We rent equipment to metalworking shops, usually for a few weeks at a time. They ask for a laser welding robot cell: a six-axis arm that guides a laser welding head over a table. It must arrive as one unit, be set up on an ordinary concrete floor by our fitter, and weld the same day. Customers clamp their own work with standard fixtures. Many have never programmed a robot, so the arm will be driven into its end stops, spattered and left dusty. What wears or breaks should be changed on site.

The laser source, chiller, controls and laser-safe enclosure stand apart and are not part of this order. The cell is a middle-priced product: it must earn its price back in rent, but a bare-bones machine would come back broken.

| Need | Target or limit |
|---|---|
| Volume | 300 a year |
| Load on the tool flange, head included | 25 kg, centre of mass within 50 mm ahead and 50 mm aside |
| Reach, arm's upright axis to tool flange | at least 1.65 m |
| Cover | the whole table top, beam square to it |
| Table top | at least 1.3 x 0.9 m, 600 to 800 mm above the floor |
| Fixtures to fit | 28 mm holes at 100 mm pitch |
| Work on the table | 500 kg, spread |
| Laser | 3 kW by fibre, QBH plug |
| Seam width | up to 4 mm |
| Return to a taught point | within ±0.1 mm |
| Move between seams 1.3 m apart | 1 s at most |
| Joint run into its end of travel at full speed and load | only parts changed on site are damaged |
| Floor area as it stands | 1.9 x 2.2 m |
| Mass | 1,300 kg at most |
| Floor out of level | 10 mm across the cell |
| Supply | 380 V, 13 kW with the laser |
| Protection | IP54 |

## Design

**Where the arm stands**

The table sets the reach, so I start there. I take a top of 1,500 x 1,000 mm, fifteen holes by ten at 100 mm pitch. A gantry would cover it, but its portal blocks the crane that lowers 500 kg of work, and it welds poorly from the side. So the arm stands on the floor beside the table. Beyond a short end, with its axis 530 mm from the edge, the far corner is √(2,030² + 500²) = 2,091 mm away. Behind the long side at the same distance it is √(750² + 1,530²) = 1,704 mm. I choose the long side.

The arm's lengths are 150 mm from axis 1 to the shoulder, 770 for the lower arm, 830 to the wrist and 100 to the flange: 1,850 mm stretched. With the beam upright the wrist stands almost level with the shoulder, which is 1,060 mm above the floor. The focus lies 143 mm beside the flange's axis, so the far corner needs 1,561 mm at the wrist, of about 1,750 available.

Arm and table share one steel plate, 1,700 x 2,000 x 20 mm. On separate bases every delivery would mean teaching the whole job again. The plate has ten levelling feet and four lifting holes. A welded pedestal, 360 mm square with 10 mm walls, carries the arm. On the feet alone it would rock, so four M16 resin anchors tie its foot to the concrete. I estimate 0.03 mrad of tilt per kN m with them, about a tenth of the figure without. If the feet helped nothing, axis 2's 3 kN m peak would put 3,000 / (2 x 0.43) = 3.5 kN on an anchor, or 4.5 kN with the arm aslant. The price is drilling at each new site.

The table is welded from S355 plate, and its five working faces are milled from 15 to 13 mm after welding. Then the holes are reamed, so fixtures fit the sides too. It is phosphated, because paint would fill the holes.

**What each joint must hold**

I estimate 27 kg for the lower arm, 25 for the elbow, 14 for the forearm and 4 for the wrist. Stretched level with 25 kg, axis 2 holds (27 x 0.39 + 25 x 0.82 + 14 x 1.25 + 4 x 1.65 + 25 x 1.75) x 9.81 = 970 N m.

| Axis | At rest, N m | Rated / peak, N m | Motor and total ratio |
|---|---|---|---|
| 1 | none | 510 / 1,500 | 2 kW, 100 |
| 2 | 970 | 1,225 / 3,000 | 3 kW, 121 |
| 3 | 353 | 410 / 1,000 | 1.5 kW, 120 |
| 4 | 41 | 50 / 150 | 400 W, 83 |
| 5 | 41 | 50 / 150 | 400 W, 80 |
| 6 | 12 | 30 / 90 | 200 W, 80 |

Axis 2 holds the load without a balancer, which saves a spring and its pivots. Axes 1 to 3 get cycloidal reducers, whose angular-contact pairs are also the joint bearings. The wrist gets strain wave reducers, which are lighter. On axis 4 the crossed roller bearing sees up to 300 N m of tilt at rest and bears 580. About four fifths of axis 3's torque reaches it, so that axis's 1,000 N m peak would put some 800 on it: the controller must cap axis 3, or the bearing must grow. Axes 1, 3 and 4 have a spur pair beside the reducer, so the middle stays open for cables.

Motor 6 could sit behind the flange. Its 94 mm of length would move the load to 249 mm from axis 5: 25 x 9.81 x 0.249 = 61 N m, over the rated 50. So both wrist motors lie in the forearm. One belt drives axis 5; another drives a cross shaft and a mitre pair for axis 6. Motor 6 must then follow every move of axis 5, which the controller handles.

**Castings**

At 300 a year, sand casting suits the hollow links; dies for parts this size would not pay. The base is cast iron and the turret ductile iron, as mass there costs no holding torque. Every casting beyond axis 2 is A356. The lower arm is a closed box with walls of about 6.5 mm. At its slimmest, 140 x 92 mm, even the full 3 kN m gives about 35 MPa against a yield of 185; fatigue at the hatch and the bosses is still to be worked out. Each link's reducer seats are bored with their faces. Hard steel rings under the screws of axes 2, 3 and 5 keep the heads from sinking into the aluminium.

**Learners and end stops**

On axis 1 the stretched, loaded arm has about 161 kg m². At 220°/s that is ½ x 161 x 3.84² = 1,190 J. Rubber alone cannot take it, so the stop is an S355 blade, 16 mm thick and 64 wide at its root, that bends. Cut from 64 mm plate, the steel yields at 325 MPa, so its plastic moment is 325 x 64 x 16² / 4 = 1.33 kN m and the crash bends it about 51°. Two M12 screws release it. Axis 2 strikes urethane on the turret; at the drive's peak that is 3,000 / 0.1 = 30 kN. Axis 3 has pads on a steel block in a milled slot.

**Cables and the fibre**

The motor leads rise inside, through a tube of 48 mm bore. Those of motors 1 and 2 leave the turret by a gland; the others go on inside the arm, through tubes of 34 and 28 mm bore, where they cannot snag. They are torsion cable for ±360° a metre. Axis 2 turns 237° over 510 mm of free length, or ±232° a metre; axis 4 is the hardest at ±292. None of these leads crosses axis 5. The fibre wants bends of 200 mm radius, so it goes outside with water, gas, welding wire and the head's own leads in a 36 mm conduit. Clamps grip that on the lower arm, the elbow and a stay on the head, so no pull reaches the fibre's plug.

**The head**

Light passes a 100 mm collimating lens, two motor-driven mirrors, a splitter for the camera, a 200 mm focusing lens and a cover glass. Each mirror swings ±0.25°, which moves the spot ±1.75 mm; both together sweep 3.5 x √2 = 4.9 mm on the diagonal. Sliding the collimating lens 3 mm moves the focus 12 mm. The bodies are milled from 6061; three of the four have drilled water passages. The cover glass spoils first, so it sits in a drawer with two thumb screws.

**Building and servicing it**

Plate, feet and pedestal come first. The turret is built with reducer 1 and screwed to the base from below, before the base is bolted on the pedestal. Then follow the lower arm, the elbow, the forearm with its wrist, the harness, the head and the table. Motor 4 and its gear case come out as one piece once motor 3 is out and four plugs in the elbow's rear wall let a driver through. Motor 3's brake is what holds the forearm up, so the cell comes with a steel screw prop, 700 to 1,100 mm long and rated 5 kN. Before that motor is loosened, the forearm is set level over the table with the head hanging down, so that it cannot swing when motor 4 comes out too; the prop stands with its pin in a table hole and is strapped under the forearm's slim part, 360 mm from axis 3, where it bears 353 / 0.36 = 980 N. Motor 2 needs it too. If the arm cannot be brought into that pose, the shop's crane holds forearm and head instead. A second battery plug keeps the encoders fed while the pack is changed.

**Check against the brief**

- Load, 25 kg: met at rest on every axis; in motion it stays open until axis 4's bearing is settled.
- Reach: met, 1.85 m. Cover: met by the arm's geometry, far corner included; at the near edge, with the nozzle turned toward the arm, axis 3 stands at -52° of its -85°. The conduit's slack in that pose is to be tested.
- Table: met, 1,500 x 1,000 mm at 690 mm, with 28 mm holes at 100 mm.
- 500 kg of work: met; the long aprons alone sag under 0.1 mm.
- Laser: the QBH socket is rated 3 kW; cooling is to be tested.
- Seam: met, 4.9 mm with the mirrors' diagonal across the seam. Where one mirror must do it alone, it swings ±0.35° of its ±1.5° for the same width, and the beam comes no nearer to the nozzle's round bore.
- Return within ±0.1 mm: to be tested. The spur teeth stay as hobbed and hardened, with 0.12 mm of backlash. On axis 1 that is 0.12 / 87.75 / 36.75 x 1,850 = 0.07 mm at the flange.
- Move: met by working. The near edge is the worst place: axis 1 turns 2 x atan(650 / 530) = 102°, or 1.77 rad. At 1,500 / 161 = 9.3 rad/s² and at most 3.84 rad/s that takes 1.77 / 3.84 + 3.84 / 9.3 = 0.87 s.
- End of travel: missed. Axis 1's blade takes 1,260 J against the arm's 1,190, but motor 1's rotor and the drive's push come on top, so it must be sized again with both. After a full-speed crash on axis 2 the castings must be checked for cracks, axis 3 is untested, and axes 4 to 6 have only software limits. Before release, axes 2 and 3 need bolted steel stops that bend before a casting or reducer suffers, and axes 4 to 6 need hard stops that can be changed on site. All have to be sized from each axis's crash energy and then crash-tested, and they may cost some travel.
- Floor area: met, 1.7 x 2.1 m with the conduit's loop behind the plate; its tail runs on to the laser source. Mass: met, 1,180 kg, and under 1,190 with the prop.
- Floor level: met; ±5 mm on the stems leaves 15 mm of thread.
- Supply: to be tested. The motors are rated 400 V and 200 V, so the drives in the separate cabinet must make both from 380 V. Their ratings add up to 7.5 kW, and the laser needs most of the 13 kW. Together that is too much, so while the beam is on the controller caps the drives' draw at what the rated draws of the laser, its chiller and the controls leave of the 13 kW; the fast moves come with it off.
- IP54: to be tested. The felt ring between cable duct and lower arm is the doubtful seal; if it lets water in, a lip seal must replace it.
- Price: not costed. Parts and labour at 300 a year must be priced and set against the rent before release.
- Welding the same day: not shown. Drilling, levelling and the resin's curing in a cold shop have to be timed, and the buyer has yet to say whether customers allow the holes.
- Changing parts on site: cover glass, nozzle tip, belts and motors can be reached; a reducer's change has to be tried on the first cell.

One casting risk remains: the lower arm may shrink inside at its thickest places, so the first ones get sectioned.

The model still lacks the steel stops on axes 2 and 3, the hard stops on axes 4 to 6 and the prop.

design.py (build123d, millimetres) builds the pieces and their assembly, and ends with product, the parts list, where each made piece names the folder of its shop programs. Part 1 of 6:

FILE: design.py
"""Laser welding cell: a six-axis arm with a wobble head, on one plate with a perforated table."""

import math
from bisect import bisect
from functools import cache
from itertools import accumulate
from typing import NamedTuple

from build123d import *


# ---------------------------------------------------------------- sizes

DRAFT = 1.5  # of all sand castings
LEAD = 0.8  # lead-in of seats and spigots
EDGE = 0.5  # off the plates' edges that a hand meets
PLAY, WIDE_PLAY = 0.04, 0.14  # off the diameter of a spigot, and of one in a wide milled seat
FIT = PLAY / 2
GASKET_T, GASKET = 1.5, 1.2  # of the sheet, and squeezed by a fifth
NOTCH_W = 6  # of the zero notches of axis 1 and axes 3 to 6; a gauge key enters both of a pair at 0 degrees

# Plate, table and pedestal
PLATE_L, PLATE_W, PLATE_T, PLATE_R = 2000, 1700, 20, 20
PLATE_Y, PLATE_TOP = 350, 140
FOOT_D, FOOT_M, FOOT_PITCH_X, FOOT_PITCH_Y = 100, 20, 700, 890
LIFT_D, LIFT_INSET = 22, 60
TABLE_L, TABLE_W, TABLE_H, TABLE_T, TABLE_TOP = 1500, 1000, 200, 13, 690
FACING = 2  # milled off the table's five faces and the pedestal's top after welding
GRID, GRID_D, GRID_SINK, GRID_LINE = 100, 28, 30, 1  # system 28 welding table, with lines engraved between the holes
RIB_T, RIB_H, RIB_END, RIB_SLOT = 10, 100, 60, 10.4
RIBS_X, RIBS_Y = (-450, -150, 150, 450), (-200, 200)
PAD_SIDE, PAD_T = 115, 15
LEG_D, LEG_WALL, PLUG_FLANGE, PLUG_H = 88.9, 5, 8, 26
PEDESTAL_Y, PEDESTAL_SIDE, PEDESTAL_WALL, PEDESTAL_TOP, PEDESTAL_TOP_T = 1030, 360, 10, 595, 23
PEDESTAL_FOOT = (600, 500, 20)
PEDESTAL_FEET, PEDESTAL_BOLT_AT, CORNER_INSET = (150, -150), (60, 150), 35
ANCHOR_M, ANCHOR_L, ANCHOR_NUT = 16, 180, (24, 14.8)  # rods above the floor; their other 130, set in resin, are left out with the floor

# The axes. The arm's frames have X ahead, Y toward motor 2 and Z up.
SHOULDER_X, SHOULDER_Z, ARM_L, FOREARM_L, WRIST_L = 150, 465, 770, 830, 100
POSE_2, POSE_3, POSE_5 = 18, 12.5, 59.5
PAYLOAD = 25

# Base
BASE_H, BASE_R, BASE_FOOT_R, BASE_WALL, BASE_BORE = 146, 126, 148, 6, 200
BOLT_OFFSET, LUG_R, LUG_H, DOWEL_Y = 135, 28, 22, 154
BOX_REAR, BOX_HALF, BOX_H, BOX_WING = -268, 145, 180, -195
BOX_WINDOW, PANEL, PANEL_Z = (166, 112), (210, 148, 4), 92
FLANGE_D, FLANGE_T, FLANGE_BOSS, FLANGE_TOP, FLANGE_WEB = 250, 14, 218, 194, 174
SOCKET_W, SOCKET_SCREWS_U, MODULE_PITCH, LEVER_W, BATTERY_U = 35, 32, 14.6, 57, 66  # of both bulkhead housings
BOARD, BOARD_U, STANDOFF_L = (34, 92, 1.6), -20, 12
STOP_1_X, STOP_1_Z, STOP_1_FOOT, STOP_1_BLADE, STOP_1_PAD = -175, 102, (64, 120, 20), (16, 120, 26), (24, 30, 4)  # blade: thickness, height, width of its tip
WELL_ROOM, WELL_FLOOR, WELL_SLOT, EARTH_AT = 4, 8, 6, (-140, 62, 72)  # round the stop's foot, under it and beside it; the earth screw
ZERO_1_ANGLE, ZERO_2_AT, ZERO_PIN = -120, (19, -86), 6  # the notches of axis 1, and the holes for the pin that sets the zero of axis 2
OUTLET_R, OUTLET_ANGLE, OUTLET_D = 45, -30, 6  # the grease outlet of axis 1

# Turret
SKIRT_Z, DRUM_R, DRUM_TOP, SEAT_1, CHAMBER_TOP = 200, 138, 296, 228, 281
MOTOR_1_Y, MOTOR_1_Z, MOTOR_PAD = 120, 296, 136
CHEEK_FACE, CHEEK_R, MOTOR_2_Y, POCKET_R, WEB_2 = -70, 132, -15, 112, 12
CHEEK = [(SHOULDER_X, SHOULDER_Z, CHEEK_R), (34, 292, 20), (60, 240, 8), (136, 240, 8), (110, 385, 128)]
GAUGE_BOSS = (175, 328, -97)  # x, z, end: under the barrel of axis 2
CHEEK_RIM = ((2, 600), (58, 225))  # y, z of the slanted rim
BRIDGE = [(44, 335, 28), (-20, 337, 26), (-28, 285, 15), (90, 285, 15)]  # its front and top flats carry the stops of axis 2
BRIDGE_END, BRIDGE_PORT, PORT_D = -203, (16, 322), 46
GLAND_AT, GLAND_PLATE = (124, 50, 320), (56, 4)
STOP_PAD, PAD_Y, STOP_LUG, LUG_REACH = (36, 36, 15), -138, 11, 164
STOP_BUFFER, BUFFER_Y, BRIDGE_THICK = (54, 17.5, 42, 20), -150, (-100, 9)  # the rear stop of axis 2: length, both heights, each layer; from where the bridge's wall is thicker, and by how much
DOG_Z, DOG_HALF, LUG_TOP = 186, 54, 240  # the dog of axis 1 under the skirt; its lug is cast on and runs up the drum
DUCT = [(SHOULDER_X, SHOULDER_Z, 78), (22, 324, 62)]
DUCT_DEPTH, DUCT_FLOOR, DUCT_RIM, DUCT_COVER_H, COVER_WALL = 26, 6, 12, 27, 4.5
DUCT_MOUTH, DUCT_GRIP, S_BEND = 120, 50, 74  # on axis 2; the clamp from the bridge's port; half the length of the harness's bend into the arm
ZERO_PLATE = (15, 52, 3)

# Lower arm: rows along it (s, x0, x1, y0, y1, fullness)
ARM_PARTING, ARM_WALL, BARREL_2, BARREL_3, ARM_FOOT_R, ARM_HEAD_R = -160, 6.5, 121, 106, 126, 111
ARM_OUT, SKIRT_2, SKIRT_3, CAP_Y, CAP_TILT, CAP_D, CAP_T = -200, -72, -97, -225, 20, 180, 5
ARM_BEAM = [(50, -119, 116, -200, -104, 6), (130, -100, 90, -200, -106, 5.5), (250, -83, 70, -201, -110, 5), (400, -78, 62, -204, -112, 4.5), (520, -84, 62, -217, -112, 4.2), (620, -98, 72, -250, -112, 4.2), (675, -106, 90, -264, -112, 4.5), (725, -110, 105, -252, -112, 5)]
ARM_KNEE = (650, -102, 81, -257, -112, 4.3)  # a further row for the room, which keeps it parallel to the skin up to the cap
WEB_2_OUT, WEB_3_OUT, ARM_OPENING, CAP_OPENING = -128, -143, 140, 130
ARM_HATCH, HATCH_Y, HATCH_T, HATCH_SEAT = [(36, 98, 12), (22, 176, 14), (-20, 200, 11), (-26, 140, 12)], -196.5, 2, 9
ARM_BOSSES = ((-6, 248, -206), (-12, 560, -238))  # x, s, face
DOG_R, DOG_D, DOG_ANGLES = 126, 24, (187, -107)  # stops of axis 3
HARNESS_PAD, EARTH_X = (-81, -68, -143, 362), 30  # outer and inner face, y and s of the harness clamp's pad; the earth screw
STOP_BOSSES, BOSS_T, STOP_FRAME = ((88, 136), (-103, 118)), 15, (117, 18, -138)  # x and s where the pads of axis 2 strike, and the wall there; s, thickness and edge of the rib between them
ARM_LUG = (-30, 20, -76, 150, 178)  # on the barrel of axis 2: x, width, face, top, and where it runs into the beam
WASHER_2, WASHER_3, WASHER_5 = (137, 94, 5), (122, 86, 4), (57, 34, 2)  # hard rings under the screws that carry the torques of these axes
CLAMP_AT = (-89, -138, 300)

# Elbow
ELBOW_FACE, ELBOW_END, ELBOW_WALL, ELBOW_COVER_H = -95, 150, 6, 38
ELBOW_EGG = [(2, 0, 114), (-58, 0, 102)]
NOSE_X, NOSE_R, SEAT_4, HUB_END, RING_END, RING_D = 181, 88, 152, 198, 212, 172
MOTOR_3_Y, WALL_3, PINION_3_WAY = -26, -40, 76
ACCESS_RIB, ACCESS_M = (-161.5, 22, 55), 12  # face, width and reach of the two ribs whose plugged holes lead a driver to the gear case's screws
ELBOW_BOSS = 11  # round the cover's screws, slim so that the wall feeds it
ELBOW_CAP = (48, 56, 3)  # hole, head and height of the cap in the cover
MOTOR_4_X, MOTOR_4_Y, ELBOW_CLAMP_X = 98, 54, 42
CASE_STEP, CASE_END, CASE_R, CASE_PILOT, CASE_ROOMS, SEAL_4 = 110, 130, 45, 80, (73, 47), (40, 52, 7)  # gear case of axis 4
TOP_PAD, TOP_PAD_X, TOP_PAD_Z, TOP_PAD_REAR, HOLDER_T = 68, 48, 116, -36, 6
STOP_X, STOP_BLOCK, STOP_SEAT, BUFFER_T = 126, (28, 40, 19), 6, 8
POST_X, POST_Y, POST_D, HOLDER_Z, HOLDER_BAR, HOLDER_RINGS = 55, 16, 20, 380, (215, 44, 8), (42, 200)
CONDUIT_D, CLAMP_HIGH = 36, 30
HARNESS_D, WRIST_HARNESS_D, HARNESS_HIGH, HARNESS_FOOT = 24, 15, 20, (16, 52, 7)

# Forearm and wrist
TUBE_ROWS = [(RING_END - 4, -68, 68, -68, 68, 2), (245, -62, 62, -62, 62, 2), (335, -54, 54, -54, 54, 2), (385, -55, 55, -53, 53, 2.3), (445, -63, 63, -59, 59, 3.6)]
SIDE = [(FOREARM_L, 0, 62), (447, 32, 30), (476, 0, 60), (447, -32, 30)]
SIDE_Y, SIDE_WALL, FOREARM_WALL, SIDE_COVER_H = 66, 10, 5.5, 27
FORK_HALF, FORK_THROAT, FORK_SCOOP, FORK_BOSS_Y, FORK_BOSS_R = 53, 724, 672, 44.5, 56
MOTOR_5_X, MOTOR_6_X, WINDOW, SLIDE, SLIDE_STEP = 640, 540, (72, 66), (80, 90, 5), 5
TOP_HATCH, TOP_HATCH_X = (150, 72, 4), 535
FOREARM_GRIP, COIL_R, COIL_TURNS = (545, 22, 12), 36, 1.5  # x, y and height of the clamp on the forearm's floor, and the slack coil before it
WRIST_HALF, WRIST_DISC, WRIST_WAIST, WRIST_NOSE, WRIST_D = 43, 56, 44, 66, 102
TOOL_D, TOOL_RECESS, TOOL_PCD = 63, 31.5, 50  # ISO 9409-1-50-4-M6
SLEEVE_BORE, SUPPORT, SUPPORT_Y, SHAFT_BEARING = 58, (80, 100, 10), -48, (15, 32, 9)  # 6816 and 6002
SEAL_6, SEAL_6_Y, MITRE_BORE, MITRE_KEY = (18, 28, 7), 51, 12, (4, 15, 27)  # key: width, from, to

# Gears and belts
MODULE, BACKLASH = 1.5, 0.06
TEETH_1, TEETH_3, TEETH_4, MITRE_TEETH = (43, 117), (47, 75), (27, 45), 20
MOTOR_3_X = -MODULE * sum(TEETH_3) / 2  # far enough back for motor 4 to be drawn off its gear case
PULLEY_TEETH, PULLEY_D, PULLEY_H, PULLEY_Y, BELT_W, BELT_Y = 24, 37.05, 15, 68, 9, 72.5  # HTD 5M
TUBES = {1: (56, 48, 16, 116, 64), 3: (40, 34, 10, 106, 46), 4: (34, 28, 12, 90, 52)}  # outside, bore, length of the seat, length beyond the collar, collar
COLLAR_T = 3

# Head, in a frame on the tool flange with Z toward the wrist
NOZZLE_X, FIBRE_X, FIBRE_Y, BEAM_Z = 143, 215, 56, -57
BLOCK_SIDE, BLOCK_TOP, BLOCK_BOTTOM, HOUSING_BOTTOM = 58, -28, -116, -146
MOUNT_T, BACK_T, BACK_HALF, BACK_BOTTOM = 12, 10, 95, -115
MOUNT_LIP = 1.5  # of the mount plate past the back plate, for a wall beside its counterbores
MIRROR_BOX, MIRROR_ROOM = ((116, 245), (29, 80), (-94, -30)), ((123, 238), 35, (-79, -37))
COLUMN_SIDE, COLUMN_TOP, CAMERA_TOP, CAN_D, CAN_L = 48, 72, 130, 48, 78
SIGHT_COVER, NICHE_DEPTH, NICHES = (42, 2), 10, ((5.5, -25, -11), (16.5, 54, 66))  # niches in the column's edges: from the middle, low, high
GALVO_D, CAN_PILOT, CAN_REACH, MIRROR_W, SPLITTER_D, SPLITTER_Z = 26, 30, 5, 29, 36, -80
FOCUS_LENS_Z, COLLIMATOR_Z, BACK_FOCUS = -113, 20, (95, 195)  # from the flat faces of the f 100 and f 200 lenses to fibre and focus
FOCUS_SLIDE_D, FOCUS_SKIRT, FOCUS_SET = 36, 17, 3  # the collimating lens slides 3 each way, which moves the focus by 12
OPTIC_RING, RING_ROOM, TIP_THREAD = (26, 2), 1.6, 22  # an O-ring presses each lens
GLASS_SEAL, SEAL_ROOM = (26, 32, 3), 2.6  # free, and its height with the drawer shut
WOBBLE, MIRROR_RANGE = 0.25, 1.5  # both mirrors together sweep a seam 5 wide; the rest of their range centres the beam in the nozzle
LENS_D, APERTURE, NOZZLE_D, TIP_Z, TIP_END = 30, 26, 26, -228, -299
TIP_BORE, TIP_STEPS = 9, ((17, 12), (13.5, 40), (11, 58))  # d and end of each step; all keep 1 clear of the wobbling 20 mm beam
WIRE_ANGLE, WIRE_BEND_Z, WIRE_T, WIRE_SET = 45, -200, 5, 2  # a wire of 1.6 passes the tip's rim 1.6 clear
LINER_D, LINER_UNION, LINER_CLIP_Z = 4, (22, 7, 13), 100  # the union's length, thread and socket
STAY_Y, STAY_T, STAY_W, STAY_X, STAY_BENDS = 81.5, 15, 22, 180, (-36, 64)  # the conduit's stay, behind the column
GRIP_Z, GRIP_L, GRIP_D = 136, 26, 44  # the conduit's clamp over the fibre's plug
PLUG_BOX, PLUG_BOX_Z, HOOD = (28, 34), (-4, 8, 34), (13, 31, 36)  # width and height; its slanted end and its top; the hood of each plug
SPATTER_PLATE, SPATTER_X = (114, 47, 2), 185


class Servo(NamedTuple):
    """An AC servo motor with brake and absolute encoder; its face is z = 0 and its shaft points to +z."""

    rating: str
    side: float
    length: float
    flange: float
    pilot: float
    pcd: float
    m: float
    shaft: float
    reach: float
    key: float
    grams: float


MOTOR_1 = Servo("2 kW 6.4 N m 400 V, 4500 rpm at most", 130, 212, 12, 110, 145, 8, 22, 36, 6, 7400)
MOTOR_2 = Servo("3 kW 14.3 N m 400 V, 4000 rpm at most", 130, 238, 12, 110, 145, 8, 22, 55, 6, 9600)
MOTOR_3 = Servo("1.5 kW 4.8 N m 400 V, 4500 rpm at most", 100, 182, 10, 80, 100, 6, 19, 32, 6, 5000)  # IEC flange FF100
MOTOR_4 = Servo("400 W 1.27 N m 200 V, 6000 rpm at most", 60, 112, 6, 50, 70, 4, 14, 25, 5, 1500)  # axes 4 and 5
MOTOR_6 = Servo("200 W 0.64 N m 200 V, 6000 rpm at most", 60, 94, 6, 50, 70, 4, 14, 25, 5, 1150)


class Inlet(NamedTuple):
    """A bulkhead housing of the B series with its frame of modules."""

    rating: str
    u: float  # its place on the connector plate
    screws: float
    hole: float
    modules: tuple  # rows, columns and diameter of each one's pins
    key: int  # the side of its coding key


# Neither plug enters the other's socket: they differ in size and in coding
POWER_INLET = Inlet("size 16B, coding A, 500 V: 3 x 40 A, 16 x 16 A, 12 x 10 A and earth", -62, 103, 82, ((1, 3, 4), (2, 4, 2.5), (2, 4, 2.5), (3, 4, 1.6)), 1)
SIGNAL_INLET = Inlet("size 10B, coding B, 50 V: 24 gold contacts and screen", 22, 83, 60, ((3, 4, 1.6), (0, 0, 0), (3, 4, 1.6)), -1)
INLETS = (POWER_INLET, SIGNAL_INLET)


class Cycloid(NamedTuple):
    """A two-stage cycloidal reducer; the case's mounting face is z = 0 and the output points to +z."""

    rating: str
    ratio: float
    pilot: float
    back: float
    flange: float
    flange_t: float
    nose: float
    carrier: float
    face: float
    bore: float
    case_screws: tuple  # circle, count, size, length
    carrier_screws: tuple  # circle, count, size
    face_ring: float  # bore of the O-ring in the output face
    grams: tuple  # case, carrier, discs, each main bearing, input


# The reducers have the envelope of their class; pilots and bolt circles differ from maker to maker
REDUCER_1 = Cycloid("hollow, 980 N m, tilting moment 2450 N m and 4900 for a moment", 36.75, 206, 22, 250, 16, 214, 176, 40, 60, (233, 12, 8, 30), (140, 9, 10), 100, (5800, 4400, 2500, 220, 1000))
REDUCER_2 = Cycloid("1225 N m", 121, 182, 40, 221, 18, 180, 160, 40, 0, (201, 16, 10, 30), (116, 18, 10), 94, (4700, 4100, 2600, 200, 310))
REDUCER_3 = Cycloid("hollow, 410 N m", 75, 152, 30, 186, 15, 152, 136, 32, 42, (170, 12, 8, 30), (104, 12, 8), 89, (2400, 2500, 1400, 170, 650))
RATIO_4, RATIO_5, RATIO_6 = 50, 80, 80

# ---------------------------------------------------------------- sketches and features

CUT = Mode.SUBTRACT
X, Y, Z = Vector(1, 0, 0), Vector(0, 1, 0), Vector(0, 0, 1)
PITCH = {3: 0.5, 4: 0.7, 5: 0.8, 6: 1, 8: 1.25, 10: 1.5, 12: 1.75, 16: 2, 20: 2.5, 22: 1.5, 32: 1.5}
CLEAR = {3: 3.4, 4: 4.5, 5: 5.5, 6: 6.6, 8: 9, 10: 11, 12: 13.5, 16: 17.5}
SINK = {3: 6.5, 4: 8, 5: 10, 6: 11, 8: 15, 10: 18, 12: 20}


def at_x(x):
    """The plane across X at x; its sketches are in (y, z)."""
    return Plane((x, 0, 0), Y, X)


def at_y(y):
    """The plane across Y at y, facing -Y; its sketches are in (x, z)."""
    return Plane((0, y, 0), X, -Y)


def at_z(z):
    return Plane((0, 0, z), X, Z)


def polar(r, angle, centre=(0, 0)):
    return centre[0] + r * math.cos(math.radians(angle)), centre[1] + r * math.sin(math.radians(angle))


def ring(pcd, count, start=0, centre=(0, 0)):
    return [polar(pcd / 2, start + 360 * k / count, centre) for k in range(count)]


def corners(u, v, centre=(0, 0)):
    """Four points, counter-clockwise, u and v to each side of the centre."""
    return [(centre[0] + a * u, centre[1] + b * v) for a, b in ((1, 1), (-1, 1), (-1, -1), (1, -1))]


def outline(points):
    """A face through corners (u, v) or (u, v, radius)."""
    spots, edges, ends = [Vector(p[0], p[1]) for p in points], [], []
    for k, p in enumerate(spots):
        a, b = (spots[k - 1] - p).normalized(), (spots[(k + 1) % len(spots)] - p).normalized()
        r, half = points[k][2] if len(points[k]) > 2 else 0, math.radians(a.get_angle(b)) / 2
        run = r / math.tan(half) if r else 0
        ends.append((p + a * run, p + (a + b).normalized() * (r / math.sin(half) - r) if r else None, p + b * run))
    for (start, middle, end), after in zip(ends, ends[1:] + ends[:1]):
        if middle is not None:
            edges.append(Edge.make_three_point_arc(start, middle, end))
        if (after[0] - end).length > 1e-6:
            edges.append(Edge.make_line(end, after[0]))
    face = Face(Wire(edges))
    return face if face.normal_at().Z > 0 else -face


def hull(circles, grow=0):
    """The face inside a band laid counter-clockwise round circles (u, v, r); a negative r is a hollow of the outline."""
    circles, runs, edges = [(Vector(u, v), r + grow) for u, v, r in circles], [], []
    for (p, r), (q, s) in zip(circles, circles[1:] + circles[:1]):
        runs.append(math.atan2((q - p).Y, (q - p).X) - math.acos((r - s) / (q - p).length))
    way = lambda angle: Vector(math.cos(angle), math.sin(angle))
    for k, (p, r) in enumerate(circles):
        a, b, (q, s) = runs[k - 1], runs[k], circles[(k + 1) % len(circles)]
        turn = (b - a) % math.tau if r > 0 else -((a - b) % math.tau)
        edges += [Edge.make_three_point_arc(p + way(a) * r, p + way(a + turn / 2) * r, p + way(b) * r), Edge.make_line(p + way(b) * r, q + way(b) * s)]
    return Face(Wire(edges))


def disc(d, centre=(0, 0)):
    return Face(Wire.make_circle(d / 2, Plane(centre)))


def oblong(u, v, r=0, centre=(0, 0)):
    return outline([(*p, r) for p in corners(u / 2, v / 2, centre)])


def half(points, origin=(0, 0, 0), axis=Z):
    """The half section (radius, height[, corner radius]) of a round piece and its axis, for revolve."""
    side = Y if abs(axis.X) > 0.5 else X
    return Plane(origin, side, side.cross(axis)) * outline(points), Axis(origin, axis)


def spun(points, origin=(0, 0, 0), axis=Z):
    face, about = half(points, origin, axis)
    return Solid.revolve(face, 360, about)


def prism(plane, face, depth):
    return Solid.extrude(plane * face, plane.z_dir * depth)


def rod(d, start, way, length):
    return Solid.make_cylinder(d / 2, length, Plane(start, z_dir=way))


def drawn(at, circles, levels):
    """A drafted body: the hull of the circles, grown by so much at each (height, growth)."""
    return Solid.make_loft([(at(h) * hull(circles, grow)).outer_wire() for h, grow in levels], True)


def draft(depth):
    """What a cast wall of this depth leans in."""
    return -depth * math.tan(math.radians(DRAFT))


def roofed(low, high, reach):
    """The section (u, z) between two faces of a casting that is parted at z = 0: both lean in from there, and keep 1.5 of stock as far as reach."""
    rise = 1.5 - draft(reach)
    return outline([(low - rise, 0), (low - rise - draft(200), -200), (high + rise + draft(200), -200), (high + rise, 0), (high + rise + draft(200), 200), (low - rise - draft(200), 200)])


def facing(origin, way):
    """The plane through a point that faces this way."""
    return Plane(origin, Y if abs(way.X) > 0.9 else X, way)


def along_rim(circles, inset, count, start=0):
    """Points at even steps round a hull."""
    rim = hull(circles, -inset).outer_wire()
    return [(round(p.X, 1), round(p.Y, 1)) for p in (rim.position_at((k + start) / count) for k in range(count))]


def flipped(spots):
    return [(p[0], -p[1], *p[2:]) for p in spots]


def turned(plane, place):
    return Plane(place * plane.location)


class Holes(NamedTuple):
    """A pattern of holes, into the piece from a plane. kind: "drill", "tap" or "ream"; sink: a counterbore (d, depth); passage: how far a port's drill goes on."""

    plane: Plane
    spots: list
    d: float
    depth: float
    kind: str = "drill"
    through: bool = True
    sink: tuple = None
    passage: float = 0

    @property
    def mouths(self):
        return [self.plane.from_local_coords(p) for p in self.spots]

    @property
    def drill(self):
        """Diameter and depth of the drill that goes first."""
        if self.kind == "tap":
            return round((self.d - PITCH[self.d]) * 20 + 0.01) / 20, self.passage or self.depth + (0 if self.through else 2 * PITCH[self.d])
        return (self.d - 0.2, self.depth + (0 if self.through else 0.5)) if self.kind == "ream" else (self.d, self.depth)

    def moved(self, place):
        return self._replace(plane=turned(self.plane, place))

    def bodies(self):
        (core, deep), r = self.drill, self.d / 2
        mouth = [(0, 0), (self.sink[0] / 2, 0), (self.sink[0] / 2, -self.sink[1]), (r, -self.sink[1])] if self.sink else [(0, 0), (r, 0)]
        step = [(core / 2, -self.depth), (core / 2, -deep)] if deep > self.depth else []
        one = spun([*mouth, (r, -self.depth), *step, (0, -deep - (0 if self.through else core / 2 / math.tan(math.radians(70))))])
        return [one.moved(self.plane.location * Pos(*p)) for p in self.spots]


class Bolts(NamedTuple):
    """A screwed joint. Its plane is the face of the tapped piece and faces the heads; through: that piece's thickness, if it is tapped right through."""

    plane: Plane
    spots: list
    m: float
    length: float
    grip: float
    sunk: float = 0
    through: float = 0
    kind: str = "ISO4762"
    sink_d: float = 0

    @property
    def clear(self):
        return Holes(self.plane.offset(self.grip + self.sunk), self.spots, CLEAR[self.m], self.grip + self.sunk, sink=(self.sink_d or SINK[self.m], self.sunk) if self.sunk else None)

    @property
    def taps(self):
        return Holes(self.plane, self.spots, self.m, self.through or math.ceil(self.length - self.grip + 1.5 * PITCH[self.m]), "tap", bool(self.through))

    @property
    def seats(self):
        return [self.plane.location * Pos(*p, self.grip) for p in self.spots]

    def moved(self, place):
        return self._replace(plane=turned(self.plane, place))


class Pins(NamedTuple):
    """Dowels across a joint. They are pressed so deep into the piece behind its plane, and slip into the one before it. diamond: the head is relieved along X."""

    plane: Plane
    spots: list
    d: float
    length: float
    deep: float
    diamond: bool = False

    def press(self, through=0):
        return Holes(self.plane, self.spots, self.d, through or self.deep, "ream", bool(through))

    def slip(self, through=0):
        return Holes(Plane(self.plane.origin, self.plane.x_dir, -self.plane.z_dir), flipped(self.spots), self.d, through or self.length - self.deep + 1, "ream", bool(through))

    @property
    def seats(self):
        return [self.plane.location * Pos(*p, -self.deep) for p in self.spots]

    def moved(self, place):
        return self._replace(plane=turned(self.plane, place))


class Bore(NamedTuple):
    """A round cut that rises from its floor plane. core: the hole that is there before; lead: the height of the mouth of a seat, which is chamfered."""

    plane: Plane
    d: float
    depth: float
    core: float = 0
    lead: float = 0

    def bodies(self):
        r = self.d / 2
        mouth = [(r, self.lead - LEAD), (r + LEAD, self.lead), (0, self.lead)] if self.lead else [(r, self.depth), (0, self.depth)]
        return [spun([(0, 0), (r, 0), *mouth]).moved(self.plane.location)]


class Pocket(NamedTuple):
    """A milled pocket that rises from its floor plane."""

    plane: Plane
    face: Face
    depth: float

    def bodies(self):
        return [prism(self.plane, self.face, self.depth)]


def notch(plane, start, end, depth):
    """A zero notch: from its round end at start, out over the piece's edge."""
    return Pocket(plane, hull([(*start, NOTCH_W / 2), (*end, NOTCH_W / 2)]), depth)


def machine(*cuts):
    """Takes bores, pockets and holes from the piece that is being built."""
    for cut in cuts:
        add(cut.bodies(), mode=CUT)


def threads(*cuts):
    return [{"male": False, "d": h.d, "pitch": PITCH[h.d], "from": list(p), "to": list(p - h.plane.z_dir * h.depth)} for h in cuts if isinstance(h, Holes) and h.kind == "tap" for p in h.mouths]


def broken(points, size=0.5):
    """A half section whose corners marked True are chamfered."""
    out = []
    for k, p in enumerate(points):
        here = Vector(p[0], p[1])
        ends = [here + (Vector(q[0], q[1]) - here).normalized() * size for q in (points[k - 1], points[(k + 1) % len(points)])]
        out += [(round(v.X, 3), round(v.Y, 3)) for v in ends] if len(p) > 2 else [p]
    return out


def involute(teeth):
    """A spur gear's outline, with a tooth on +X."""
    pitch = MODULE * teeth / 2
    base, tip, root = pitch * math.cos(math.radians(20)), pitch + MODULE, pitch - 1.25 * MODULE
    roll = lambda r: math.tan(a := math.acos(min(base / r, 1))) - a
    wide = lambda r: math.degrees((math.pi * MODULE / 2 - BACKLASH) / (2 * pitch) + roll(pitch) - roll(r))
    edges, step = [], 360 / teeth
    for a in (k * step for k in range(teeth)):
        up, down = ([polar(r, a + side * wide(r)) for r in (root, pitch, tip)[::-side]] for side in (-1, 1))
        edges += [Edge.make_three_point_arc(*up), Edge.make_line(up[2], down[0]), Edge.make_three_point_arc(*down), Edge.make_line(down[2], polar(root, a + step - wide(root)))]
    return Face(Wire(edges))


def dome(at, circles, start, high, inset):
    """A cover's body: it rises from the hull of the circles and rounds over by inset."""
    turns = [math.radians(a) for a in (0, 15, 30, 45, 60, 75)]
    rise = [math.sin(t) / math.sin(turns[-1]) for t in turns]
    return Solid.make_loft([(at(start + high * h) * hull(circles, draft(abs(high) * h) * 2 - inset * (1 - math.cos(t)) / (1 - math.cos(turns[-1])))).outer_wire() for t, h in zip(turns, rise)])


# ---------------------------------------------------------------- flowing bodies


def section(x, y0, y1, z0, z1, n, mid, slope):
    """The outline across X at x: y0 to y1 wide at height mid, z0 to z1 high. n: 2 an ellipse, 6 nearly square. Both halves lean in from mid by slope."""
    y, wide, edges = (y0 + y1) / 2, (y1 - y0) / 2, []
    for high, way in ((z1 - mid, 1), (z0 - mid, -1)):
        lean = min(slope * abs(high), 0.6 * wide)
        turns = [k * math.pi / 400 for k in range(401)]
        rise = [abs(math.sin(t)) ** (2 / n) if 0 < k < 400 else 0 for k, t in enumerate(turns)]
        fine = [Vector(x, y + (wide - lean * r) * math.copysign(abs(math.cos(t)) ** (2 / n), math.cos(t)), mid + high * r) for t, r in zip(turns, rise)]
        run = [0, *accumulate((b - a).length for a, b in zip(fine, fine[1:]))]
        spots = [(bisect(run, s := run[-1] * k / 12) - 1, s) for k in range(1, 12)]
        points = [fine[0], *(fine[i] + (fine[i + 1] - fine[i]) * ((s - run[i]) / (run[i + 1] - run[i])) for i, s in spots), fine[-1]]
        ways = [Vector(0, -lean, end * high).normalized() * (run[-1] / 12) for end in (1, -1)]
        edges.append(Edge.make_spline(points, ways, parameters=list(range(13)), scale=False))
    return Wire(edges)


def even(rows, count):
    """Rows at even steps, on curves that pass through the given ones and never overshoot them."""
    steps = [math.hypot(b[0] - a[0], max(abs(v - u) for u, v in zip(a[1:5], b[1:5]))) for a, b in zip(rows, rows[1:])]
    rates = [[(v - u) / h for u, v in zip(a, b)] for a, b, h in zip(rows, rows[1:], steps)]
    slopes = [rates[0], *([2 * p * q / (p + q) if p * q > 0 else 0 for p, q in zip(a, b)] for a, b in zip(rates, rates[1:])), rates[-1]]
    out = []
    for i in range(count):
        s, k = i * sum(steps) / (count - 1), 0
        while k < len(steps) - 1 and s > steps[k]:
            s, k = s - steps[k], k + 1
        t, h = s / steps[k], steps[k]
        out.append([(1 + 2 * t) * (1 - t) ** 2 * a + t * (1 - t) ** 2 * h * p + t * t * (3 - 2 * t) * b + t * t * (t - 1) * h * q for a, b, p, q in zip(rows[k], rows[k + 1], slopes[k], slopes[k + 1])])
    return out


def inside(rows, wall):
    """The rows of the room behind a wall."""
    return [(x, y0 + wall, y1 - wall, z0 + wall, z1 - wall, n) for x, y0, y1, z0, z1, n in rows]


def flowing(rows, count, mid=0, at=Plane.XY):
    """A smooth solid along X through rows (x, y0, y1, z0, z1, n), widest at height mid and drafted from there."""
    rows = even(rows, count)
    near = [(rows[max(k - 1, 0)], rows[min(k + 1, count - 1)]) for k in range(count)]
    steep = [min(math.hypot(1, max(abs(b[1] - a[1]), abs(b[2] - a[2])) / (b[0] - a[0])), 4) for a, b in near]
    return Solid.make_loft([at * section(*r, mid, -draft(s)) for r, s in zip(rows, steep)])


# ---------------------------------------------------------------- frames

ROBOT = Pos(0, PEDESTAL_Y, PEDESTAL_TOP) * Rot(0, 0, -90)
ARM = ROBOT * Pos(SHOULDER_X, 0, SHOULDER_Z) * Rot(0, POSE_2, 0)
ELBOW = ARM * Pos(0, 0, ARM_L) * Rot(0, POSE_3, 0)
WRIST = ELBOW * Pos(FOREARM_L, 0, 0) * Rot(0, POSE_5, 0)
HEAD = WRIST * Pos(WRIST_L, 0, 0) * Rot(0, -90, 0)
CENTRE = [(0, 0)]

# ---------------------------------------------------------------- plate, table and pedestal

TABLE_UNDER = TABLE_TOP - TABLE_H
APRON_H = TABLE_H - TABLE_T
INNER_L, INNER_W = TABLE_L - 2 * TABLE_T, TABLE_W - 2 * TABLE_T
LEGS = corners((TABLE_L - GRID) / 2, (TABLE_W - GRID) / 2)
LEG_L = TABLE_UNDER - PLATE_TOP - 2 * PLUG_FLANGE
FRONT_FEET = [(way * PEDESTAL_FEET[0], PEDESTAL_FEET[1]) for way in (1, -1)]
FEET = [*[(i * FOOT_PITCH_X, PLATE_Y + k * FOOT_PITCH_Y) for i in (-1, 0, 1) for k in (-1, 0, 1) if i or k], *[(x, PEDESTAL_Y + y) for x, y in FRONT_FEET]]
WALL_H = PEDESTAL_TOP - PEDESTAL_TOP_T - PLATE_TOP - PEDESTAL_FOOT[2]
PLATE_PLAN, PEDESTAL_FOOT_PLAN = oblong(PLATE_W, PLATE_L, PLATE_R, (0, PLATE_Y)), oblong(*PEDESTAL_FOOT[:2], 6)

LEG_BOLTS = Bolts(facing((0, 0, PLATE_TOP), -Z), LEGS, 16, 40, PLATE_T)
TABLE_BOLTS = Bolts(at_z(TABLE_UNDER), LEGS, 16, 40, PAD_T)
PEDESTAL_AT = Pos(0, PEDESTAL_Y, PLATE_TOP)
PEDESTAL_BOLTS = Bolts(facing((0, 0, 0), -Z), corners(*PEDESTAL_BOLT_AT), 16, 40, PLATE_T, through=PEDESTAL_FOOT[2])
# Each anchor is gripped between a nut under the plate and one on the pedestal's foot, so it bears both ways and leaves the levelling as it is
ANCHOR_HOLES = Holes(at_z(PEDESTAL_FOOT[2]), corners(PEDESTAL_FOOT[0] / 2 - CORNER_INSET, PEDESTAL_FOOT[1] / 2 - CORNER_INSET), CLEAR[ANCHOR_M], PEDESTAL_FOOT[2] + PLATE_T)
BASE_BOLTS = Bolts(at_z(0), corners(BOLT_OFFSET, BOLT_OFFSET), 16, 45, LUG_H, through=PEDESTAL_TOP_T)
DOWELS = [(0, DOWEL_Y), (0, -DOWEL_Y)]
PLATE_TAPS = Holes(at_z(PLATE_TOP), FEET, FOOT_M, PLATE_T, "tap")
PEDESTAL_HOLES = [BASE_BOLTS.taps, Holes(at_z(0), DOWELS, 8, 12, "ream", False)]
PLUG_TAP = Holes(at_z(PLUG_H), CENTRE, 16, PLUG_H, "tap")


def row(count):
    """Places at the table's pitch, even about the middle."""
    return [(k - (count - 1) / 2) * GRID for k in range(count)]


def apron_spots(count):
    """Three staggered rows, from the apron's lower edge."""
    return [(u, GRID * k / 2) for k in (1, 2, 3) for u in row(count - (k == 2))]


TOP_SPOTS = [(x, y) for x in row(TABLE_L // GRID) for y in row(TABLE_W // GRID)]
LINES_X, LINES_Y = row(TABLE_L // GRID - 1), row(TABLE_W // GRID - 1)


def grid_holes(spots):
    """System holes, chamfered on the working face."""
    lead = (GRID_SINK - GRID_D) / 2
    one = spun([(0, 0), (GRID_D / 2, 0), (GRID_D / 2, TABLE_T - lead), (GRID_SINK / 2, TABLE_T), (0, TABLE_T)])
    add([one.moved(Pos(*p)) for p in spots], mode=CUT)


def make_base_plate():
    with BuildPart() as plate:
        extrude(at_z(PLATE_TOP - PLATE_T) * PLATE_PLAN, PLATE_T)
        chamfer(plate.edges().filter_by(Plane.XY), EDGE)
        machine(PLATE_TAPS, LEG_BOLTS.clear, PEDESTAL_BOLTS.moved(PEDESTAL_AT).clear, ANCHOR_HOLES.moved(PEDESTAL_AT))
        machine(Holes(at_z(PLATE_TOP), corners(PLATE_W / 2 - LIFT_INSET, PLATE_L / 2 - LIFT_INSET, (0, PLATE_Y)), LIFT_D, PLATE_T))
    return plate.part


def make_levelling_foot():
    r = FOOT_D / 2
    with BuildPart() as foot:
        revolve(*half([(0, 0), (r - 3, 0), (r, 4), (r, 20, 5), (18, 30), (12, 34), (0, 34)]))
        extrude(at_z(34) * outline(ring(27.7, 6)), 12)
        with Locations((0, 0, 46)):
            Cylinder(FOOT_M / 2, PLATE_TOP - 46, align=(Align.CENTER, Align.CENTER, Align.MIN))
    return foot.part


def make_table_top():
    def vee(u):
        return outline([(u, TABLE_T - GRID_LINE / 2), (u + GRID_LINE, TABLE_T + GRID_LINE / 2), (u - GRID_LINE, TABLE_T + GRID_LINE / 2)])

    with BuildPart() as top:
        extrude(oblong(TABLE_L, TABLE_W), TABLE_T)
        chamfer(top.edges().group_by(Axis.Z)[-1], EDGE)
        add([prism(at_y(TABLE_W / 2), vee(x), TABLE_W) for x in LINES_X], mode=CUT)
        add([prism(at_x(-TABLE_L / 2), vee(y), TABLE_L) for y in LINES_Y], mode=CUT)
        grid_holes(TOP_SPOTS)
    return top.part


def apron(length, count):
    """Its lower edges are broken, and its ends where they are the table's corners."""
    with BuildPart() as plate:
        extrude(oblong(length, APRON_H, 0, (0, APRON_H / 2)), TABLE_T)
        ends = plate.edges().group_by(Axis.Z)[-1].filter_by(Axis.Y) if length == TABLE_L else []
        chamfer([*plate.edges().filter_by(Axis.X).group_by(Axis.Y)[0], *ends], EDGE)
        grid_holes(apron_spots(count))
    return plate.part


def make_long_apron():
    return apron(TABLE_L, TABLE_L // GRID)


def make_short_apron():
    return apron(INNER_W, TABLE_W // GRID)


def rib(length, slots, slot_v):
    """A rib that hangs from v = 0, slotted half way to cross the others."""
    a, taper = length / 2, RIB_H - RIB_END
    with BuildPart() as plate:
        extrude(outline([(a, 0), (-a, 0), (-a, -RIB_END), (-a + taper, -RIB_H), (a - taper, -RIB_H), (a, -RIB_END)]), RIB_T)
        with Locations(*[(u, slot_v, RIB_T / 2) for u in slots]):
            Box(RIB_SLOT, RIB_H + 1, RIB_T, mode=CUT)
    return plate.part


def make_long_rib():
    return rib(INNER_L, RIBS_X, -RIB_H)


def make_cross_rib():
    return rib(INNER_W, RIBS_Y, 0)


def make_corner_pad():
    a = GRID / 2 - TABLE_T
    b = a - PAD_SIDE
    with BuildPart() as pad:
        extrude(outline([(a, a), (b, a), (b, b, 50), (a, b)]), PAD_T)
        Hole(CLEAR[TABLE_BOLTS.m] / 2)
    return pad.part


def make_leg_tube():
    with BuildPart() as tube:
        with BuildSketch():
            Circle(LEG_D / 2)
            Circle(LEG_D / 2 - LEG_WALL, mode=CUT)
        extrude(amount=LEG_L)
    return tube.part


PLUG_R = LEG_D / 2 - LEG_WALL - 0.25
LEG_PLUG = broken([(0, 0), (LEG_D / 2, 0, True), (LEG_D / 2, PLUG_FLANGE), (PLUG_R, PLUG_FLANGE), (PLUG_R, PLUG_H, True), (0, PLUG_H)], 1)


def make_leg_plug():
    with BuildPart() as plug:
        revolve(*half(LEG_PLUG))
        machine(PLUG_TAP)
    return plug.part


def make_pedestal_foot():
    with BuildPart() as foot:
        extrude(PEDESTAL_FOOT_PLAN, PEDESTAL_FOOT[2])
        chamfer(foot.edges().group_by(Axis.Z)[-1], EDGE)
        machine(ANCHOR_HOLES, PEDESTAL_BOLTS.taps)
        Hole(100)  # vent and way for the welder
        with Locations((0, PLATE_Y + FOOT_PITCH_Y - PEDESTAL_Y), *FRONT_FEET):
            Hole(FOOT_M / 2 + 3)  # for the stems of the levelling feet
    return foot.part


def make_pedestal_wall():
    with BuildPart() as wall:
        extrude(oblong(PEDESTAL_SIDE - PEDESTAL_WALL, WALL_H, 0, (PEDESTAL_WALL / 2, WALL_H / 2)), PEDESTAL_WALL)
    return wall.part


def make_pedestal_top():
    with BuildPart() as top:
        extrude(at_z(-PEDESTAL_TOP_T) * oblong(PEDESTAL_SIDE, PEDESTAL_SIDE), PEDESTAL_TOP_T)
        chamfer(top.edges().group_by(Axis.Z)[-1], EDGE)
        machine(*PEDESTAL_HOLES)
    return top.part


# ---------------------------------------------------------------- standard parts and bought units


@cache
def screw(kind, m, length):
    """Cap screw, button head screw, knurled thumb screw or set screw."""
    r, tip = m / 2, min(0.6, 0.12 * m)
    shank = [(0, -length), (r - tip, -length), (r, -length + tip), (r, 0)]
    key = {3: 2.5, 4: 3, 5: 4, 6: 5, 8: 6, 10: 8, 12: 10, 16: 14}[m]
    if kind == "ISO4762":
        a = {3: 5.5, 4: 7, 5: 8.5, 6: 10, 8: 13, 10: 16, 12: 18, 16: 24}[m] / 2
        head, top, deep = [(a, 0), (a, 0.9 * m), (a - 0.1 * m, m), (0, m)], m, 0.55 * m
    elif kind == "ISO7380":
        a, top = {3: 5.7, 4: 7.6, 5: 9.5, 6: 10.5, 8: 14}[m] / 2, 0.55 * m
        head, deep, key = [(a, 0), (a, 0.15 * top), (0.9 * a, 0.4 * top), (0.41 * a, top), (0, top)], 0.6 * top, 0.6 * m
    elif kind == "knurled":
        head, top, deep = [(m, 0), (m, m), (1.5 * m, m), (1.5 * m, 3 * m), (0, 3 * m)], 3 * m, 0.55 * m
    else:
        head, top, deep, key = [(0, 0)], 0, 0.45 * m, m / 2
    with BuildPart() as body:
        revolve(*half(shank + head))
        extrude(at_z(top - deep) * outline(ring(key / math.cos(math.pi / 6), 6)), deep, mode=CUT)
        if kind == "knurled":
            add([rod(0.8, (*p, m), Z, 2 * m) for p in ring(3.05 * m, 20)], mode=CUT)
    return body.part


def nut(m, flats, high):
    with BuildPart() as body:
        extrude(outline(ring(flats / math.cos(math.pi / 6), 6)), high)
        revolve(*half([(m / 2, 0), (flats / 2, 0), (0.6 * flats, 0.08 * flats), (0.6 * flats, high - 0.08 * flats), (flats / 2, high), (m / 2, high)]), mode=Mode.INTERSECT)
    return body.part


def bush(bore, outside, length, lead=0):
    """A plain ring on z = 0: a bearing's ring, a seal, a standoff or a lens."""
    a, b = bore / 2, outside / 2
    with BuildPart() as body:
        revolve(*half(broken([(a, 0), (b, 0, True), (b, length, True), (a, length)], lead) if lead else [(a, 0), (b, 0), (b, length), (a, length)]))
    return body.part


def o_ring(bore, cord):
    with BuildPart() as body:
        Torus((bore + cord) / 2, cord / 2)
    return body.part


def ring_groove(pilot, way):
    """In the face round a pilot, for a cord of 1.5."""
    return spun([(pilot / 2 + 1, 0), (pilot / 2 + 3, 0), (pilot / 2 + 3, 1.2 * way), (pilot / 2 + 1, 1.2 * way)])


class Groove(NamedTuple):
    """Such a groove as a cut, in a face at z that looks down."""

    pilot: float
    z: float

    def bodies(self):
        return [ring_groove(self.pilot, 1).moved(Pos(0, 0, self.z))]


def lip_seal(bore, outside, width):
    a, b = bore / 2, outside / 2
    with BuildPart() as body:
        revolve(*half([(a + 0.8, 0), (b, 0), (b, width), (b - 1.5, width), (b - 1.5, 1.5), (a + 2, 1.5), (a + 2, width - 1), (a, width - 1), (a, width - 2)]))
    return body.part


def face_seal(bore, outside, high):
    """A U of PTFE, open toward its bore, as its spring spreads it; its heel is 0.2 tight in the counterbore."""
    a, b, lip = bore / 2, outside / 2 + 0.1, 0.5
    with BuildPart() as body:
        revolve(*half([(a, 0), (b, 0), (b, high - lip), (a + lip, high), (a, high), (a, high - lip), (b - 1, high - 2 * lip), (b - 1, lip), (a, lip)]))
    return body.part


def circlip():
    """DIN 472, for a bore of 100."""
    with BuildPart() as body:
        with BuildSketch():
            Circle(103.4 / 2)
            Circle(93.5 / 2, mode=CUT)
            with Locations((-50, 0)):
                Rectangle(12, 14, mode=CUT)
        extrude(amount=3)
    return body.part


def key_on(shaft, width, z0, z1):
    """A parallel key (DIN 6885) on the +X side of a shaft."""
    return prism(at_x(shaft / 2 - 0.6 * width), outline([(*p, width / 2 - 0.02) for p in corners(width / 2 - 0.02, (z1 - z0) / 2, (0, (z0 + z1) / 2))]), width)


def key_seat(shaft, width, z0, z1):
    return Pocket(facing((shaft / 2 - 0.6 * width, 0, (z0 + z1) / 2), X), hull([(0, way * (z1 - z0 - width) / 2, width / 2) for way in (-1, 1)]), 0.6 * width + 1)


def keyway_to(shaft, width):
    return shaft / 2 + 0.4 * width + 0.3


INPUT_2_SCREW = Bolts(at_z(MOTOR_2.reach), CENTRE, 6, 20, 6)


def motor_spots(motor):
    return ring(motor.pcd, 4, 45)


def motor_lengths(motor):
    """Where the winding, the brake and the encoder's step end."""
    return -0.58 * motor.length, -0.82 * motor.length, -0.88 * motor.length


def motor_section(motor):
    """Square, with its corners relieved for the screws."""
    a, b = motor.side / 2, motor.pcd / 2 / math.sqrt(2) - 1.2 * motor.m
    quarter = [(a, b - 2, 1), (b, b, motor.m / 2), (b - 2, a, 1)]
    return outline([(*polar(math.hypot(u, v), math.degrees(math.atan2(v, u)) + 90 * k), r) for k in range(4) for u, v, r in quarter])


def motor_stator(motor):
    """The power plug is on the -X side."""
    a, end, large = motor.side / 2, motor_lengths(motor)[0], motor.side > 60
    with BuildPart() as body:
        extrude(at_z(-motor.flange) * oblong(motor.side, motor.side, 0.12 * motor.side if large else 4), motor.flange)
        extrude(at_z(end) * motor_section(motor), -end - motor.flange)
        revolve(*half(broken([(0, 0), (motor.pilot / 2 - PLAY / 2, 0), (motor.pilot / 2 - PLAY / 2, 3, True), (0, 3)])))
        if motor.side == 130:
            extrude(at_z(end) * oblong(40, 40, 3, (-a - 19, 0)), 38)
            add(rod(27, (-a - 24, 0, end), -Z, 52))
            add(rod(29, (-a - 24, 0, end - 30), -Z, 14))
        else:
            extrude(at_z(end) * oblong(10, 20, 2, (-a, 0)), 22)
        add([rod(motor.shaft + 0.2, (0, 0, end), Z, 3 - end), rod(0.5 * motor.side, (0, 0, end + 8), Z, -end - 8 - 1.5 * motor.flange)], mode=CUT)
        machine(Holes(at_z(0), motor_spots(motor), CLEAR[motor.m], motor.flange))
        add(ring_groove(motor.pilot, -1), mode=CUT)
    return body.part


def motor_rotor(motor):
    end, brake, _ = motor_lengths(motor)
    r, drum = motor.shaft / 2 - 0.01, 0.25 * motor.side - 0.6
    with BuildPart() as body:
        revolve(*half([(0, brake + 5), (r, brake + 5), (r, end + 9), (drum, end + 9), (drum, -1.5 * motor.flange - 1), (r, -1.5 * motor.flange - 1), (r, motor.reach - 0.5), (r - 0.5, motor.reach), (0, motor.reach)]))
        add(key_on(motor.shaft, motor.key, motor.reach - min(motor.reach - 10, 30), motor.reach - 1))
        if motor is MOTOR_2:
            machine(INPUT_2_SCREW.taps)
    return body.part

def motor_brake(motor):
    """The large motors' tie screws lie in recesses beside the corners."""
    end, brake, _ = motor_lengths(motor)
    with BuildPart() as body:
        extrude(at_z(brake) * motor_section(motor), end - brake)
        add(rod(motor.shaft + 0.2, (0, 0, brake + 4), Z, end - brake), mode=CUT)
        for turn in (Rot(0, 0, a) for a in range(0, 360, 90) if motor.side == 130):
            extrude(turned(at_z(brake), turn) * oblong(20, 20, 5, (motor.side / 2 - 2, 37)), 32, mode=CUT)
            add(turn * Pos(motor.side / 2 - 6, 33, brake + 32) * Rot(180, 0, 0) * screw("ISO4762", 5, 2))
    return body.part


def motor_encoder(motor):
    _, brake, step = motor_lengths(motor)
    a, b = 0.42 * motor.side, 0.32 * motor.side
    with BuildPart() as body:
        revolve(*half([(0, brake), (a, brake), (a, step, 2), (b, step), (b, -motor.length, 3), (0, -motor.length)]))
        add(rod(0.11 * motor.side, (0, 0, (step - motor.length) / 2), -X, b + 0.09 * motor.side))
        if motor.side == 130:
            add([Pos(*p, step) * Rot(180, 0, 0) * screw("ISO4762", 4, 2) for p in ring(a + b, 4, 45)])
    return body.part


def reducer_levels(unit):
    """Along a cycloidal reducer: the back of the carrier, the two faces of the discs' room, and the radius of its input."""
    top = unit.face - 21
    return top - 28, top - 19, top, unit.bore / 2 + 7 if unit.bore else 19


def reducer_case_holes(unit):
    pcd, count, m, length = unit.case_screws
    return Bolts(at_z(0), ring(pcd, count, 180 / count), m, length, unit.flange_t)


def reducer_carrier_holes(unit, web):
    pcd, count, m = unit.carrier_screws
    return Bolts(at_z(unit.face), ring(pcd, count, 180 / count), m, 5 * math.floor((web + 1.7 * m) / 5), web)


def carrier_dowel(unit):
    """Clocks the link on the carrier, whose rim centres it. It is pressed into the link, so that no force goes through the reducer's bearings, and relieved toward the axis.."""
    return Pins(-at_z(unit.face), [(unit.carrier / 2 - 9, 0)], 6, 14, 7, diamond=True)


def reducer_case(unit):
    back, low, top, _ = reducer_levels(unit)
    pilot, r, nose = unit.pilot / 2 - PLAY / 2, unit.carrier / 2, unit.face - 10
    with BuildPart() as body:
        revolve(*half([(r + 0.3, -unit.back), (pilot - LEAD, -unit.back), (pilot, LEAD - unit.back), (pilot, 0), (unit.flange / 2, 0), (unit.flange / 2, unit.flange_t), (unit.nose / 2, unit.flange_t), (unit.nose / 2, nose), (r + 0.3, nose)]))
        add(ring_groove(unit.pilot, 1), mode=CUT)
        machine(reducer_case_holes(unit).clear)
    return body.part


def crank_spots(unit, start=0):
    return ring(unit.carrier / 2 + reducer_levels(unit)[3], 3, start)


def reducer_carrier(unit, web):
    """Output flange and hold flange, tied by three posts."""
    back, low, top, inner = reducer_levels(unit)
    r, a = unit.carrier / 2 - PLAY / 2, inner + 0.3
    mouth = [((unit.bore or 20) / 2, unit.face), ((unit.bore or 20) / 2, top + 8), (a, top + 8)]
    with BuildPart() as body:
        revolve(*half([(a, top), (r - 8, top), (r - 8, top + 8), (r, top + 8), (r, unit.face - LEAD), (r - LEAD, unit.face), *mouth]))
        revolve(*half([(a, back), (r - 8, back), (r - 8, low), (a, low)]))
        add([rod(0.14 * unit.carrier, (*p, low), Z, top - low) for p in crank_spots(unit, 60)])
        add([rod(14.4, (*p, back), Z, top + 3 - back) for p in crank_spots(unit)], mode=CUT)
        add(ring_groove(unit.face_ring - 2, -1).moved(Pos(0, 0, unit.face)), mode=CUT)
        machine(reducer_carrier_holes(unit, web).taps, carrier_dowel(unit).slip())
        if unit is REDUCER_1:
            machine(Holes(at_z(unit.face), [polar(OUTLET_R, 90 - OUTLET_ANGLE)], OUTLET_D, unit.face - top))
    return body.part


def reducer_discs(unit):
    """The two cycloidal discs, half a turn apart, with their crankshafts and the spur gears on these."""
    back, low, top, inner = reducer_levels(unit)
    r = unit.carrier / 2
    with BuildPart() as body:
        for z, shift in ((low + 1, 1.2), (top - 9, -1.2)):
            with BuildSketch(at_z(z)):
                with Locations((shift, 0)):
                    Circle(r - 1.3)
                    Circle(inner + 3, mode=CUT)
                    with Locations(*crank_spots(unit, 60)):
                        Circle(0.07 * unit.carrier + 2.5, mode=CUT)
            extrude(amount=8)
        add([rod(14, (*p, back - 7), Z, top + 9 - back) for p in crank_spots(unit)])
        add([rod(r - inner - 0.8, (*p, back - 7), Z, 6) for p in crank_spots(unit)])
    return body.part


def reducer_bearing(unit, z):
    """One of the two angular-contact main bearings."""
    r = unit.carrier / 2
    with BuildPart() as body:
        revolve(*half([(r - 7.8, z), (r - 3, z), (r + 0.3, z + 3), (r + 0.3, z + 7.8), (r - 4.5, z + 7.8), (r - 7.8, z + 4.8)]))
    return body.part


def wheel_screws(unit):
    """On the flange of a hollow reducer's input."""
    large = unit is REDUCER_1
    return Bolts(facing((0, 0, -unit.back - (11 if large else 8)), -Z), ring(unit.bore + (24 if large else 22), 6, 30), 5 if large else 4, 16 if large else 14, 8, through=9 if large else 7)


def reducer_input(unit):
    back, low, top, inner = reducer_levels(unit)
    with BuildPart() as body:
        if unit.bore:
            joint = wheel_screws(unit)
            a, z, rim = unit.bore / 2, joint.plane.origin.Z, math.hypot(*joint.spots[0]) + 6
            revolve(*half([(a, z - 4), (a + 4.5, z - 4), (a + 5 - PLAY / 2, z - 3.5), (a + 5 - PLAY / 2, z), (rim, z), (rim, z + joint.through), (inner, z + joint.through),
                           (inner, low + 0.1), (inner + 1.5, low + 0.1), (inner + 1.5, top - 0.1), (inner, top - 0.1), (inner, top + 7), (a, top + 7)]))
            machine(joint.taps)
        else:
            tip = CHEEK_FACE - MOTOR_2_Y + MOTOR_2.reach
            revolve(*half([(MOTOR_2.shaft / 2, tip - 45), (inner, tip - 45), (inner, tip + 6), (CLEAR[6] / 2, tip + 6), (CLEAR[6] / 2, tip), (MOTOR_2.shaft / 2, tip)]))
            extrude(at_z(tip - 45) * oblong(keyway_to(MOTOR_2.shaft, MOTOR_2.key), MOTOR_2.key, 0, (keyway_to(MOTOR_2.shaft, MOTOR_2.key) / 2, 0)), 45, mode=CUT)
    return body.part


def turned_piece(profile, *cuts, origin=(0, 0, 0), axis=Z, extra=()):
    with BuildPart() as body:
        revolve(*half(profile, origin, axis))
        if extra:
            add(list(extra))
        machine(*cuts)
    return body.part


def milled(plane, face, depth, cuts):
    with BuildPart() as body:
        extrude(plane * face, depth)
        machine(*cuts)
    return body.part


def mitre_gear():
    """Stock mitre gear, 20 teeth, with a keyway; the cones' apex is the origin, and a gap lies on +X."""
    pitch = MODULE * MITRE_TEETH / 2
    back = Plane((pitch, 0, pitch), X - Z, X + Z)
    gap = [(-1.25, 0.47), (-0.6, 0.6), (0, 0.84), (0.55, 1.09), (1.3, 1.52)]
    gap = [back.from_local_coords((h * MODULE, side * w * MODULE)) for side in (-1, 1) for h, w in gap[::-side]]
    cutter = Solid.make_loft([Wire.make_polygon([p * f for p in gap]) for f in (0.6, 1.1)], True)
    with BuildPart() as body:
        revolve(*half([(MITRE_BORE / 2, 11.7), (9.8, 11.7), (11.5, 10), (16.06, 13.94), (13, 17), (11, 17), (11, 28), (9.5, 28), (9.5, 30), (MITRE_BORE / 2, 30)]))
        add([cutter.rotate(Axis.Z, 360 * k / MITRE_TEETH) for k in range(MITRE_TEETH)], mode=CUT)
        machine(MITRE_TAP, keyway(MITRE_BORE, MITRE_KEY[0], 30))
    return body.part


MITRE_TAP = Holes(facing((0, 11, 23), Y), CENTRE, 4, 6, "tap")


def belt(span):
    """HTD 5M, round two equal pulleys."""
    with BuildPart() as body:
        extrude(hull([(0, 0, PULLEY_D / 2), (span, 0, PULLEY_D / 2)], 2), BELT_W)
        extrude(hull([(0, 0, PULLEY_D / 2), (span, 0, PULLEY_D / 2)]), BELT_W, mode=CUT)
    return body.part
